Hand-over after the visit to a microscopy lab supplier

They need a 0.63x C-mount camera adapter for the 60N photo port of trinocular microscopes. Their users now see only the middle of the eyepiece field on a 2/3-inch sensor (11 mm diagonal). Volume is 2,000 a year.

**What it fits**
- The port points straight up. It has a flat end face, a plain, sharp-edged 30 mm bore, clear for 8 mm, and an M52 x 1 male thread outside, running from 1 to 6 mm below the face. Nothing obstructs the space around the thread for 8 mm below the face.
- The microscope forms its image 60 mm above that face.
- The camera is standard C-mount: 1"-32 UN, sensor 17.526 mm behind its mounting face, male threads at most 4 mm long. Cameras weigh up to 1 kg.
- The port sizes come from the customer's sheet. Nobody has gauged a port yet.

**What it must do**
- Reduce by 0.63, within 2%.
- Put the image within 0.1 mm of the sensor when the eyepieces are sharp, with nothing for the user to adjust.
- Stay sharp into the corners with 10x/0.25 and 20x/0.8 objectives, without glare.
- Let the user turn the camera to any angle with less than 0.1 N·m, keep focus, and lock it by hand without tools. A 5 N cable tug, 50 mm off the axis, must not turn it.

**Limits**
- Camera face no more than 30 mm above the port, because of a shelf.
- No more than 62 mm across, because of the eyepiece tubes.
- Under 140 g, since the port's load allowance is for the camera.
- Indoor use at 5 to 40 °C, wiped with 70% ethanol.

We are a precision turning shop. We cannot grind or cement glass, and we have one clean bench.

**Design reasoning**

**Where the lens can stand**

The reduction settles the layout, so I start there. The microscope's image lies 60 mm above the port. A positive lens below it pulls the image closer and shrinks it. For a ratio of 0.63, the sensor must be 0.37f above the lens's rear principal plane, and the original image 0.587f above the front one.

A short lens raises the camera. At f = 60 mm the camera's face comes out about 32 mm above the port, over the 30 mm limit. A long lens sinks into the microscope: at f = 120 mm it would stand 10 mm below the port's face, beyond any spigot that fits the 8 mm bore. I take f = 90.3 mm. The lens's lowest point is then 6.9 mm above the port's face, the sensor 43.0 mm and the camera's face 25.5 mm. The ratio is 1 − 33.4/90.3 = 0.63.

The beam at the lens is the 17.5 mm field plus the cone of the 20x/0.8 objective: 17.5 + 2 × 53 × 0.04 = 21.7 mm. A 25 mm lens held outside a 23 mm opening passes it.

A single lens would be cheaper to buy, but its red and blue foci lie 33.4²/(90.3 × 60) = 0.21 mm apart. Depth of focus at the sensor is λ/2NA², which is 0.17 mm each way with the 10x/0.25 but only 0.07 mm with the 20x/0.8. So I specify a cemented doublet of N-SK16 and F2, 7 mm thick, R56 toward the port, R37 at the cement and flat toward the camera. Both glasses have an index of 1.62, so the outer radius alone sets the power: 56/0.62 = 90.3 mm. We buy it ground to order, cemented and coated.

**Turning the camera without losing focus**

The simplest adapter is one piece that screws onto the M52 thread. But the camera then points wherever the thread stops. Correcting that by half a turn lifts the adapter 0.5 mm and defocuses the image by 0.5 × 0.63² = 0.20 mm, more than either objective allows. A dovetail held by side screws suits other ports; a 42 mm one would not enter this 30 mm bore.

So I separate the jobs. A plain spigot centres the body, a flange sits on the port's end face, and a loose union nut clamps the flange. With the nut eased a quarter turn, the body turns on the same face at the same height.

The spigot is 29.95 mm, held to js8, and 6 mm long with a 0.8 mm lead-in. A tapered undercut 0.3 mm deep at its root lets the flange land on a sharp-edged bore. The flange is 50.5 mm across, so it passes through the nut's 51 mm thread core, and 6 mm thick. The nut's lip has a 47.5 mm bore and overlaps the flat of the flange by 1.2 mm a side.

For a hand torque of 1.5 N·m and friction of 0.2, the clamp force is 1,500/(0.16 + 0.2 × 54) = 137 N. The seat then resists 137 × 0.2 × 20.3 = 556 N·mm. Friction nearly cancels out of this, because a slippery thread clamps harder. The cable tug is 5 × 50 = 250 N·mm.

**Setting focus in metal**

A focusing cell would need its own wall round the 25 mm glass. With 1.5 mm of wall it is 28 mm across, and the spigot's undercut would keep under 0.7 mm of metal. The user wants nothing to adjust anyway.

Instead the lens lies directly in a 25.05 mm bore in the body, with a spacer between its flat face and a shoulder. The general tolerance of ±0.2 mm would swallow the lens's 0.05 mm of play, so the bore is held to H8, which can only add up to 0.033 mm, and has its own plug gauge. We measure each lens's back focus and pick a spacer from 2.3 to 2.9 mm long in 0.05 mm steps; the nominal is 2.6 mm. Moving the lens moves the image by 1 − 0.63² = 0.6 of the travel, so one step is 0.03 mm of focus. A 1% error in focal length uses about 0.2 mm of spacer, so the range covers about 1.5% each way.

The lens cannot enter through the nose, whose thread relief is only 24.4 mm outside. It goes in from the spigot end, followed by a retaining ring on an M26 x 0.5 thread cut from the spigot's mouth. That leaves 1.7 mm of wall at the undercut. The ring's face is a shallow cone tangent to the glass at 24 mm diameter, directly opposite the spacer's land, so the clamping force passes straight through the rim.

Above the lens, a 22.4 mm bore carries 25 V-grooves, 0.2 mm deep, against glare. The ring's thread does the same below.

**Materials and how we cut them**

At 2,000 a year, dies would not pay, and all four metal pieces are round. We turn them all.

The body is 6061-T6 bar, black anodised. In brass it would weigh 24 cm³ × 8.5 = 204 g and break the mass limit by itself. The camera end is cut first. The spigot, seat, lens bore, lens shoulder and ring thread then follow in one chucking, because they must agree with each other. The camera's shoulder is held within 0.03 mm of the seat and the lens shoulder within 0.02 mm. The C-mount nose is 3.9 mm long with a 0.9 mm relief, so the camera seats fully. Its thinnest wall, between relief and grooves, is 0.8 mm.

The nut is C360 brass tube, satin nickel plated. Brass runs well on a thread that is used often, and here its weight is only 37 g. Twelve shallow flutes are milled for the fingers, on a chucking stub that is faced off last. The spacer and ring are turned from 6061-T6 tube and black anodised like the body.

**Assembly on the clean bench**

1. Wash and gauge the metal pieces.
2. Measure the lens and pick its spacer.
3. With the body spigot up, drop in the spacer, then the lens, flat face first.
4. Run the ring down about 29 turns to 0.1 N·m with a tubular spanner. This is slow, but the long thread is also the lower light trap.
5. Check focus on a master port, change the spacer if needed, and lock the ring with two dots of ethanol-proof epoxy.
6. Turn the body over and lower the nut over the nose.

**Check against the brief**

- Ratio within 2%: met, 0.63. A 1% focal error and the full spacer range each shift it by about 0.6% or less.
- Focus within 0.1 mm: not shown yet. If the bands are held and the port and camera are true to size, the worst sum is 0.03 + 0.6 × (0.02 + 0.02 + 0.025) = 0.07 mm. That leaves 0.03 mm for heat and for errors in measuring the lens, which have to be worked out before release. The master port checks every adapter.
- Corners, 10x/0.25: missed on paper, still to be tested. I estimate up to 0.18 mm of focus error there, against 0.17 mm of depth.
- Corners, 20x/0.8: missed. The same 0.18 mm is over twice the 0.07 mm of depth here, so they will be clearly soft. A flatter field needs more lenses, so for both objectives a bought flat-field group must replace the doublet before release. Its layout has to be calculated, and ratio, focus and face height, worked out here for the doublet, checked again; it will cost more and use some of the 25 g still free. The model still has the doublet, not this group.
- Glare: to be tested.
- Turning the camera: met. With 1 kg aboard, friction is 10.6 N × 0.2 × 20.3 = 43 N·mm, against 100 N·mm.
- Locking by hand and cable tug: met, 556 against 250 N·mm at 1.5 N·m on the nut, with the barrel held while it is tightened.
- Camera mount and face height: met, a 3.9 mm thread against 4 mm, and 25.5 mm against 30 mm. Under the shelf the camera must go on last and come off first: its face then rises to 29.4 mm over the nose, but lifting the adapter in with the camera on would take it to 31.5 mm.
- Width: met, 56 mm over the nut against 62 mm.
- Mass: met, about 115 g against 140 g: body 65, nut 37, lens 11, ring and spacer under 2.
- Temperature: to be tested. Cooling from 20 to 5 °C takes only about 0.006 mm from the lens's play, but along the axis the metal shrinks about 0.001 mm more than the glass, which tightens the ring on it. Warming to 40 °C eases the ring by about 0.002 mm.
- Ethanol wiping: to be tested on the coatings and epoxy. Nothing seals against liquid, so it must be wiped, not flooded.
- Port fit: to be tested. A real port must be gauged before the first lot.

Some weak spots stay open. Nothing keeps the nut on the body once the camera is off. A keeper on the barrel, one more piece to make and fit, must be added before release unless the customer agrees to a loose nut; we have yet to ask. Seating a camera at about 0.7 N·m takes more than the seat alone resists, so the user holds the barrel when fitting or removing it. The barrel must also be held while the nut is locked, because the lip drags on the flange with 137 × 0.2 × 24.35 = 667 N·mm, more than the seat resists. A hard squeeze can make the thin nut oval, so its wall must be thickened, within the width and mass limits. The spacer's outside still has only the general tolerance of ±0.2 mm against 0.1 mm of play, so some would not enter the lens bore; each must pass a 25.0 mm ring gauge before assembly.

design.py (build123d, millimetres) builds the pieces and their assembly, and ends with product, the parts list, where each made piece names the folder of its shop programs. Its other words: bodies: what moves as one, the first standing still; joins: how the copies of a body hold; joints: a tree, each at 0 in the pose drawn; stops: copies that meet at the end of a range; order: each copy with the way it comes from, and how far; show: about six seconds of the product at work; comes_out: pulls right out; hosted: borne by the machine named in part_of; part_of: the larger machine; carries: the load of its use; yearly: how many are made in a year; spec: the ratings, loads, sizes and flows of such a product; tolerances: datums, sizes and fits that matter, by piece.

FILE: design.py
"""0."""

from math import asin, sqrt, tan

from build123d import *


EDGE, FINE_EDGE = 0.3, 0.2  # broken edges, outside and along the light's path
CHAMFER = 0.5
CORNER_R, NECK_R = 0.4, 0.2  # inside corners, and the root of the spigot's undercut
RELIEF_OVER = 0.2  # an inside relief is this much wider than its thread
LENS_PLAY, SPIGOT_PLAY, SPACER_PLAY = 0.05, 0.05, 0.1  # before anodising
SHOULDER_TOL, LENS_SEAT_TOL = 0.03, 0.02  # each way, on the faces that place the camera and the lens

# Body, from the port upward
# The spigot is a plain Interface 60 plug: the 42 mm dovetail of set-screw ports would not enter a 60N port's bore
PORT_BORE, SPIGOT_H, LEAD_IN = 30, 6, 0.8
UNDERCUT_W, UNDERCUT_DEPTH = 1, 0.3  # lets the seat land on a sharp-edged bore
SPIGOT_D = PORT_BORE - SPIGOT_PLAY
NECK_D = SPIGOT_D - 2 * UNDERCUT_DEPTH
FLANGE_D, FLANGE_H = 50.5, 6  # its underside is the seat; it passes through the nut's thread
BARREL_D, BARREL_H = 40, 16.5
SHOULDER_D, SHOULDER_H = 30, 3
NOSE_D, NOSE_PITCH, NOSE_H = 25.4, 0.794, 3.9  # C-mount male, 1"-32 UN, 4 long at most
NOSE_RELIEF_D, NOSE_RELIEF_W = 24.4, 0.9
FLANGE_Z = SPIGOT_H + FLANGE_H
BARREL_Z = FLANGE_Z + BARREL_H
SHOULDER_Z = BARREL_Z + SHOULDER_H
BODY_H = SHOULDER_Z + NOSE_H
RING_D, RING_PITCH, RING_RELIEF_W = 26, 0.5, 1.3  # M26 x 0.5 from the spigot's mouth; it also traps stray light
LENS_BORE_Z, CEILING_Z = 16, 22.5  # the bore that centres the lens, and the shoulder that is its datum
TRAP_D, TRAP_GROOVES, TRAP_PITCH, TRAP_DEPTH = 22.4, 25, 0.5, 0.2  # light-trap bore and its 90 degree V grooves

# Union nut
NUT_D, NUT_H, NUT_CHAMFER = 56, 13, 0.8
LIP_D = 47.5
PORT_D, PORT_PITCH, PORT_TURNS = 52, 1, 5  # M52 x 1 female, for the 60N port
NUT_BORE = PORT_D - PORT_PITCH  # the thread's core, which also guides the nut on the flange
NUT_THREAD_H, NUT_RELIEF_W = 7, 2
FLUTES, FLUTE_R, FLUTE_DEPTH = 12, 20, 0.6

# Plano-convex doublet, crown toward the port: 5 of N-SK16 and 2 of F2, cemented at R37; one solid
LENS_D, LENS_T, LENS_R, INDEX = 25, 7, 56, 1.62  # both glasses have this index
RATIO = 0.63
FOCAL = LENS_R / (INDEX - 1)  # suits an image 60 above the port's face
FLANGE_FOCAL = 17.526  # C-mount, shoulder to sensor
LENS_BORE = LENS_D + LENS_PLAY
# The lens stands where it throws the reduced image on the sensor
LENS_Z = round(SHOULDER_Z + FLANGE_FOCAL - FOCAL * (1 - RATIO) + LENS_T / INDEX - LENS_T, 1)

# Focus spacer, between the lens's flat face and the body's shoulder
APERTURE = 23
SPACER_D, SPACER_Z = LENS_BORE - SPACER_PLAY, LENS_Z + LENS_T
SPACER_H = CEILING_Z - SPACER_Z  # faced in grades of 0.05, to 0.3 each way, and picked by the lens's back focus

# Retaining ring: its cone is tangent to the glass, so that no edge bears on it
RING_H = 3
NOTCH_W, NOTCH_DEPTH = 1.6, 0.8  # spanner notches
CONTACT_D = (APERTURE + LENS_D) / 2
CONE_DEPTH = (LENS_D - APERTURE) / 2 * tan(asin(CONTACT_D / 2 / LENS_R))


def sag(d):
    """How far the lens's convex face falls back from its vertex at diameter d."""
    return LENS_R - sqrt(LENS_R**2 - (d / 2) ** 2)


RING_Z = LENS_Z + sag(CONTACT_D) + CONE_DEPTH / 2 - RING_H


def half_section(*corners):
    """The section of a turned piece, from corners given as (diameter, height)."""
    return Polygon(*[(d / 2, z) for d, z in corners], align=None)


def rims(piece, *corners):
    """The circular edges of a turned piece at these (diameter, height) corners."""
    return [edge for edge in piece.edges().filter_by(GeomType.CIRCLE) for d, z in corners
            if abs(2 * edge.radius - d) + abs(edge.arc_center.Z - z) < 1e-4]


def make_body():
    relief_d, relief_z = RING_D + RELIEF_OVER, LENS_BORE_Z - RING_RELIEF_W
    thread_z = SHOULDER_Z + NOSE_RELIEF_W
    with BuildPart() as body:
        with BuildSketch(Plane.XZ):  # spigot, undercut, flange, barrel, shoulder and nose
            half_section((0, 0), (SPIGOT_D, 0), (SPIGOT_D, SPIGOT_H - UNDERCUT_W), (NECK_D, SPIGOT_H),
                         (FLANGE_D, SPIGOT_H), (FLANGE_D, FLANGE_Z), (BARREL_D, FLANGE_Z), (BARREL_D, BARREL_Z),
                         (SHOULDER_D, BARREL_Z), (SHOULDER_D, SHOULDER_Z), (NOSE_RELIEF_D, SHOULDER_Z),
                         (NOSE_RELIEF_D, thread_z), (NOSE_D, thread_z), (NOSE_D, BODY_H), (0, BODY_H))
        revolve(axis=Axis.Z)
        with BuildSketch(Plane.XZ):  # ring thread, relief, lens bore and light trap
            half_section((0, 0), (RING_D, 0), (RING_D, relief_z), (relief_d, relief_z), (relief_d, LENS_BORE_Z),
                         (LENS_BORE, LENS_BORE_Z), (LENS_BORE, CEILING_Z), (TRAP_D, CEILING_Z), (TRAP_D, BODY_H), (0, BODY_H))
        revolve(axis=Axis.Z, mode=Mode.SUBTRACT)
        chamfer(rims(body, (SPIGOT_D, 0)), LEAD_IN)
        chamfer(rims(body, (FLANGE_D, SPIGOT_H), (BARREL_D, BARREL_Z), (NOSE_D, BODY_H)), CHAMFER)
        chamfer(rims(body, (FLANGE_D, FLANGE_Z), (SHOULDER_D, SHOULDER_Z), (NOSE_D, thread_z)), EDGE)
        chamfer(rims(body, (RING_D, 0), (LENS_BORE, LENS_BORE_Z), (TRAP_D, BODY_H)), FINE_EDGE)
        fillet(rims(body, (BARREL_D, FLANGE_Z), (SHOULDER_D, BARREL_Z)), CORNER_R)
        fillet(rims(body, (NECK_D, SPIGOT_H)), NECK_R)
        with BuildSketch(Plane.XZ):  # light-trap grooves
            with Locations(*[(TRAP_D / 2, BODY_H - TRAP_PITCH * (i + 1)) for i in range(TRAP_GROOVES)]):
                RegularPolygon(TRAP_DEPTH, 4)
        revolve(axis=Axis.Z, mode=Mode.SUBTRACT)
    return body.part


def make_union_nut():
    relief_d, relief_z = PORT_D + RELIEF_OVER, NUT_THREAD_H + NUT_RELIEF_W
    with BuildPart() as nut:
        with BuildSketch(Plane.XZ):  # skirt, lip, guide bore, relief and thread
            half_section((PORT_D, 0), (NUT_D, 0), (NUT_D, NUT_H), (LIP_D, NUT_H), (LIP_D, FLANGE_Z),
                         (NUT_BORE, FLANGE_Z), (NUT_BORE, relief_z), (relief_d, relief_z),
                         (relief_d, NUT_THREAD_H), (PORT_D, NUT_THREAD_H))
        revolve(axis=Axis.Z)
        chamfer(rims(nut, (NUT_D, 0), (NUT_D, NUT_H)), NUT_CHAMFER)
        chamfer(rims(nut, (LIP_D, NUT_H), (PORT_D, 0)), EDGE)
        with BuildSketch():  # finger flutes
            with PolarLocations(NUT_D / 2 - FLUTE_DEPTH + FLUTE_R, FLUTES):
                Circle(FLUTE_R)
        extrude(amount=NUT_H, mode=Mode.SUBTRACT)
    return nut.part


def make_focus_spacer():
    with BuildPart() as spacer:
        with BuildSketch():
            Circle(SPACER_D / 2)
            Circle(APERTURE / 2, mode=Mode.SUBTRACT)
        extrude(amount=SPACER_H)
        chamfer(spacer.edges().filter_by(GeomType.CIRCLE), FINE_EDGE)
    return spacer.part


def make_retaining_ring():
    with BuildPart() as ring:
        with BuildSketch(Plane.XZ):  # notched face, thread and cone
            half_section((APERTURE, 0), (RING_D, 0), (RING_D, RING_H), (LENS_D, RING_H), (APERTURE, RING_H - CONE_DEPTH))
        revolve(axis=Axis.Z)
        chamfer(rims(ring, (RING_D, 0), (RING_D, RING_H)), EDGE)
        chamfer(rims(ring, (APERTURE, 0)), FINE_EDGE)
        with BuildSketch():  # spanner notches
            Rectangle(2 * RING_D, NOTCH_W)
        extrude(amount=NOTCH_DEPTH, mode=Mode.SUBTRACT)
    return ring.part


def make_lens():
    rim = (LENS_D / 2, sag(LENS_D))
    with BuildPart() as lens:
        with BuildSketch(Plane.XZ):
            with BuildLine():
                RadiusArc((0, 0), rim, -LENS_R)
                Polyline(rim, (LENS_D / 2, LENS_T), (0, LENS_T), (0, 0))
            make_face()
        revolve(axis=Axis.Z)
    return lens.part


def thread(male, d, pitch, z0, z1):
    return {"male": male, "d": d, "pitch": pitch, "from": [0, 0, z0], "to": [0, 0, z1]}


if __name__ == "__main__":
    assembly = Compound(children=[
        Location() * make_body(),  # Body-1
        Location() * make_union_nut(),  # Union nut-1
        Location((0, 0, SPACER_Z)) * make_focus_spacer(),  # Focus spacer-1
        Location((0, 0, LENS_Z)) * make_lens(),  # Lens-1
        Location((0, 0, RING_Z)) * make_retaining_ring(),  # Retaining ring-1
    ])

UP, DOWN = [0, 0, 1], [0, 0, -1]
NUT_RUN, NUT_EASED, CAMERA_RUN = 360 * PORT_TURNS, 90, round(360 * (NOSE_H - CHAMFER) / NOSE_PITCH)
BARREL_GRIP = {"grip": "Body-1", "at": [BARREL_D / 2, 0, FLANGE_Z + BARREL_H / 2], "source": "worked"}
NUT_GRIP = {"grip": "Union nut-1", "at": [NUT_D / 2 - FLUTE_DEPTH, 0, NUT_H / 2], "hold": "Body-1", "source": "worked"}
NUT_CLAMP = ["friction in the port's thread", ["Union nut-1", "Body-1"]]
ON_SEAT, ON_SPIGOT = [BARREL_D / 2, 0, SPIGOT_H], [0, 0, SPIGOT_H / 2]
BLACK_ALUMINIUM = {"material": "aluminium 6061-T6", "finish": "black anodised aluminium"}

product = {
    "name": "0.63x C-mount camera adapter for a 60N photo port",
    "yearly": 2000,
    "part_of": "microscope",
    "pieces": {
        "Body": {"folder": "body", **BLACK_ALUMINIUM,
                 "threads": [thread(True, NOSE_D, NOSE_PITCH, SHOULDER_Z + NOSE_RELIEF_W, BODY_H),
                             thread(False, RING_D, RING_PITCH, 0, LENS_BORE_Z - RING_RELIEF_W)]},
        "Union nut": {"folder": "union_nut", "material": "brass C360", "finish": "satin nickel",
                      "threads": [thread(False, PORT_D, PORT_PITCH, 0, NUT_THREAD_H)]},
        "Focus spacer": {"folder": "focus_spacer", **BLACK_ALUMINIUM},
        "Retaining ring": {"folder": "retaining_ring", **BLACK_ALUMINIUM,
                           "threads": [thread(True, RING_D, RING_PITCH, 0, RING_H)]},
        "Lens": {"bought": f"plano-convex achromatic doublet lens {LENS_D} x {LENS_T}, f {FOCAL:.0f}, N-SK16 and F2, coated",
                 "finish": "clear", "material": "glass", "grams": 11},
    },
    # The spigot fits the port, and the lens its bore; the focus rests on the camera's shoulder, the lens's shoulder and the spacer, all from the seat
    "tolerances": {
        "Body": {"general": "ISO 2768-mK", "datums": [ON_SEAT, ON_SPIGOT],
                 "features": [{"at": ON_SPIGOT, "d": SPIGOT_D, "size": "js8"},
                              {"at": [0, 0, (LENS_BORE_Z + CEILING_Z) / 2], "d": LENS_BORE, "size": "H8"},
                              {"at": [(NOSE_D + SHOULDER_D) / 4, 0, SHOULDER_Z], "place": SHOULDER_TOL},
                              {"at": [CONTACT_D / 2, 0, CEILING_Z], "place": LENS_SEAT_TOL}]},
        "Focus spacer": {"general": "ISO 2768-mK", "datums": [[CONTACT_D / 2, 0, 0], [SPACER_D / 2, 0, SPACER_H / 2]],
                         "features": [{"at": [CONTACT_D / 2, 0, SPACER_H], "place": LENS_SEAT_TOL}]},
    },
    "bodies": {"adapter": ["Body-1", "Focus spacer-1", "Lens-1", "Retaining ring-1"], "nut": ["Union nut-1"]},
    # The ring, tightened to 0.1 N m, presses lens and spacer on the shoulder; two dots of ethanol-proof epoxy lock it
    "joins": [["Retaining ring-1", "Body-1", "glue"]],
    # The nut runs on the port's thread until its lip clamps the flange; unscrewed, it lifts off over the nose
    "joints": [{"name": "nut", "type": "screw", "on": "adapter", "moves": "nut", "at": [0, 0, FLANGE_Z], "axis": UP,
                "pitch": PORT_PITCH, "range": [0, NUT_RUN], "hosted": True, "comes_out": True}],
    "stops": [{"joint": "nut", "at": 0, "between": ["Union nut-1", "Body-1"]}],
    "order": [
        {"put": ["Body-1"]},
        {"put": ["Focus spacer-1"], "from": DOWN, "travel": CEILING_Z + 1},
        {"put": ["Lens-1"], "from": DOWN, "travel": CEILING_Z},
        {"put": ["Retaining ring-1"], "from": DOWN, "travel": LENS_BORE_Z},
        {"put": ["Union nut-1"], "from": UP, "travel": BODY_H + 1},
    ],
    "show": [{"move": {"nut": NUT_RUN}, "seconds": 3, "steady": True}, {"move": {"nut": 0}, "seconds": 3, "steady": True}],
    "carries": [{"on": ["Body-1"], "newtons": 10}],  # a camera of up to 1 kg
    "spec": {
        "size": [NUT_D, NUT_D, BODY_H], "grams": 115, "range_c": [5, 40], "meets": ["ethanol"],
        "mates": [["Body-1", "C-mount male"], ["Body-1", "Interface 60 spigot 30"], ["Union nut-1", "M52x1"]],
        "acts": [
            # After 1 mm the nut stays behind on the start of the port's thread, and its weight leaves the hand
            {"act": "put it on the port", "mate": "60N photo port", "from": 0, "to": SPIGOT_H, **BARREL_GRIP,
             "hold": "microscope", "by": ["weight of the adapter", "spigot in the port's bore", "seat on the port"],
             "curve": [[0, -1.1], [1, -0.5], [SPIGOT_H - 0.1, -0.5], [SPIGOT_H, 2]]},
            {"act": "run the nut down", "joint": "nut", "from": NUT_RUN, "to": NUT_EASED, **NUT_GRIP,
             "by": NUT_CLAMP[:1], "curve": [[NUT_RUN, 20], [NUT_EASED, 20]]},
            # The shelf leaves no room to lift the adapter in or out with the camera on
            {"act": "screw the camera on", "mate": "C-mount camera", "from": 0, "to": CAMERA_RUN, **BARREL_GRIP,
             "hold": "camera", "by": ["friction in the camera's thread", "camera's face on the shoulder"],
             "curve": [[0, 20], [CAMERA_RUN - 10, 20], [CAMERA_RUN, 700]]},
            {"act": "orient the camera", "mate": "60N photo port", "from": 0, "to": 360, **BARREL_GRIP,
             "hold": "microscope", "by": ["weight on the seat with a 188 g camera"], "curve": [[0, 20], [3, 15], [360, 15]]},
            {"act": "lock the nut", "joint": "nut", "from": NUT_EASED, "to": 0, **NUT_GRIP,
             "by": NUT_CLAMP, "curve": [[NUT_EASED, 20], [5, 20], [0, 1500]]},
            {"act": "undo the nut", "joint": "nut", "from": 0, "to": NUT_RUN, **NUT_GRIP,
             "by": NUT_CLAMP, "curve": [[0, 1400], [5, 20], [NUT_RUN, 20]]},
            {"act": "take the camera off", "mate": "C-mount camera", "from": 0, "to": CAMERA_RUN, **BARREL_GRIP,
             "hold": "camera", "by": ["friction in the camera's thread", "camera's face on the shoulder"],
             "curve": [[0, 650], [10, 20], [CAMERA_RUN, 20]]},
            {"act": "lift it off the port", "mate": "60N photo port", "from": 0, "to": SPIGOT_H, **BARREL_GRIP,
             "hold": "microscope", "by": ["weight of the adapter", "spigot in the port's bore"],
             "curve": [[0, 1.1], [SPIGOT_H, 1.1]]},
        ]},
}
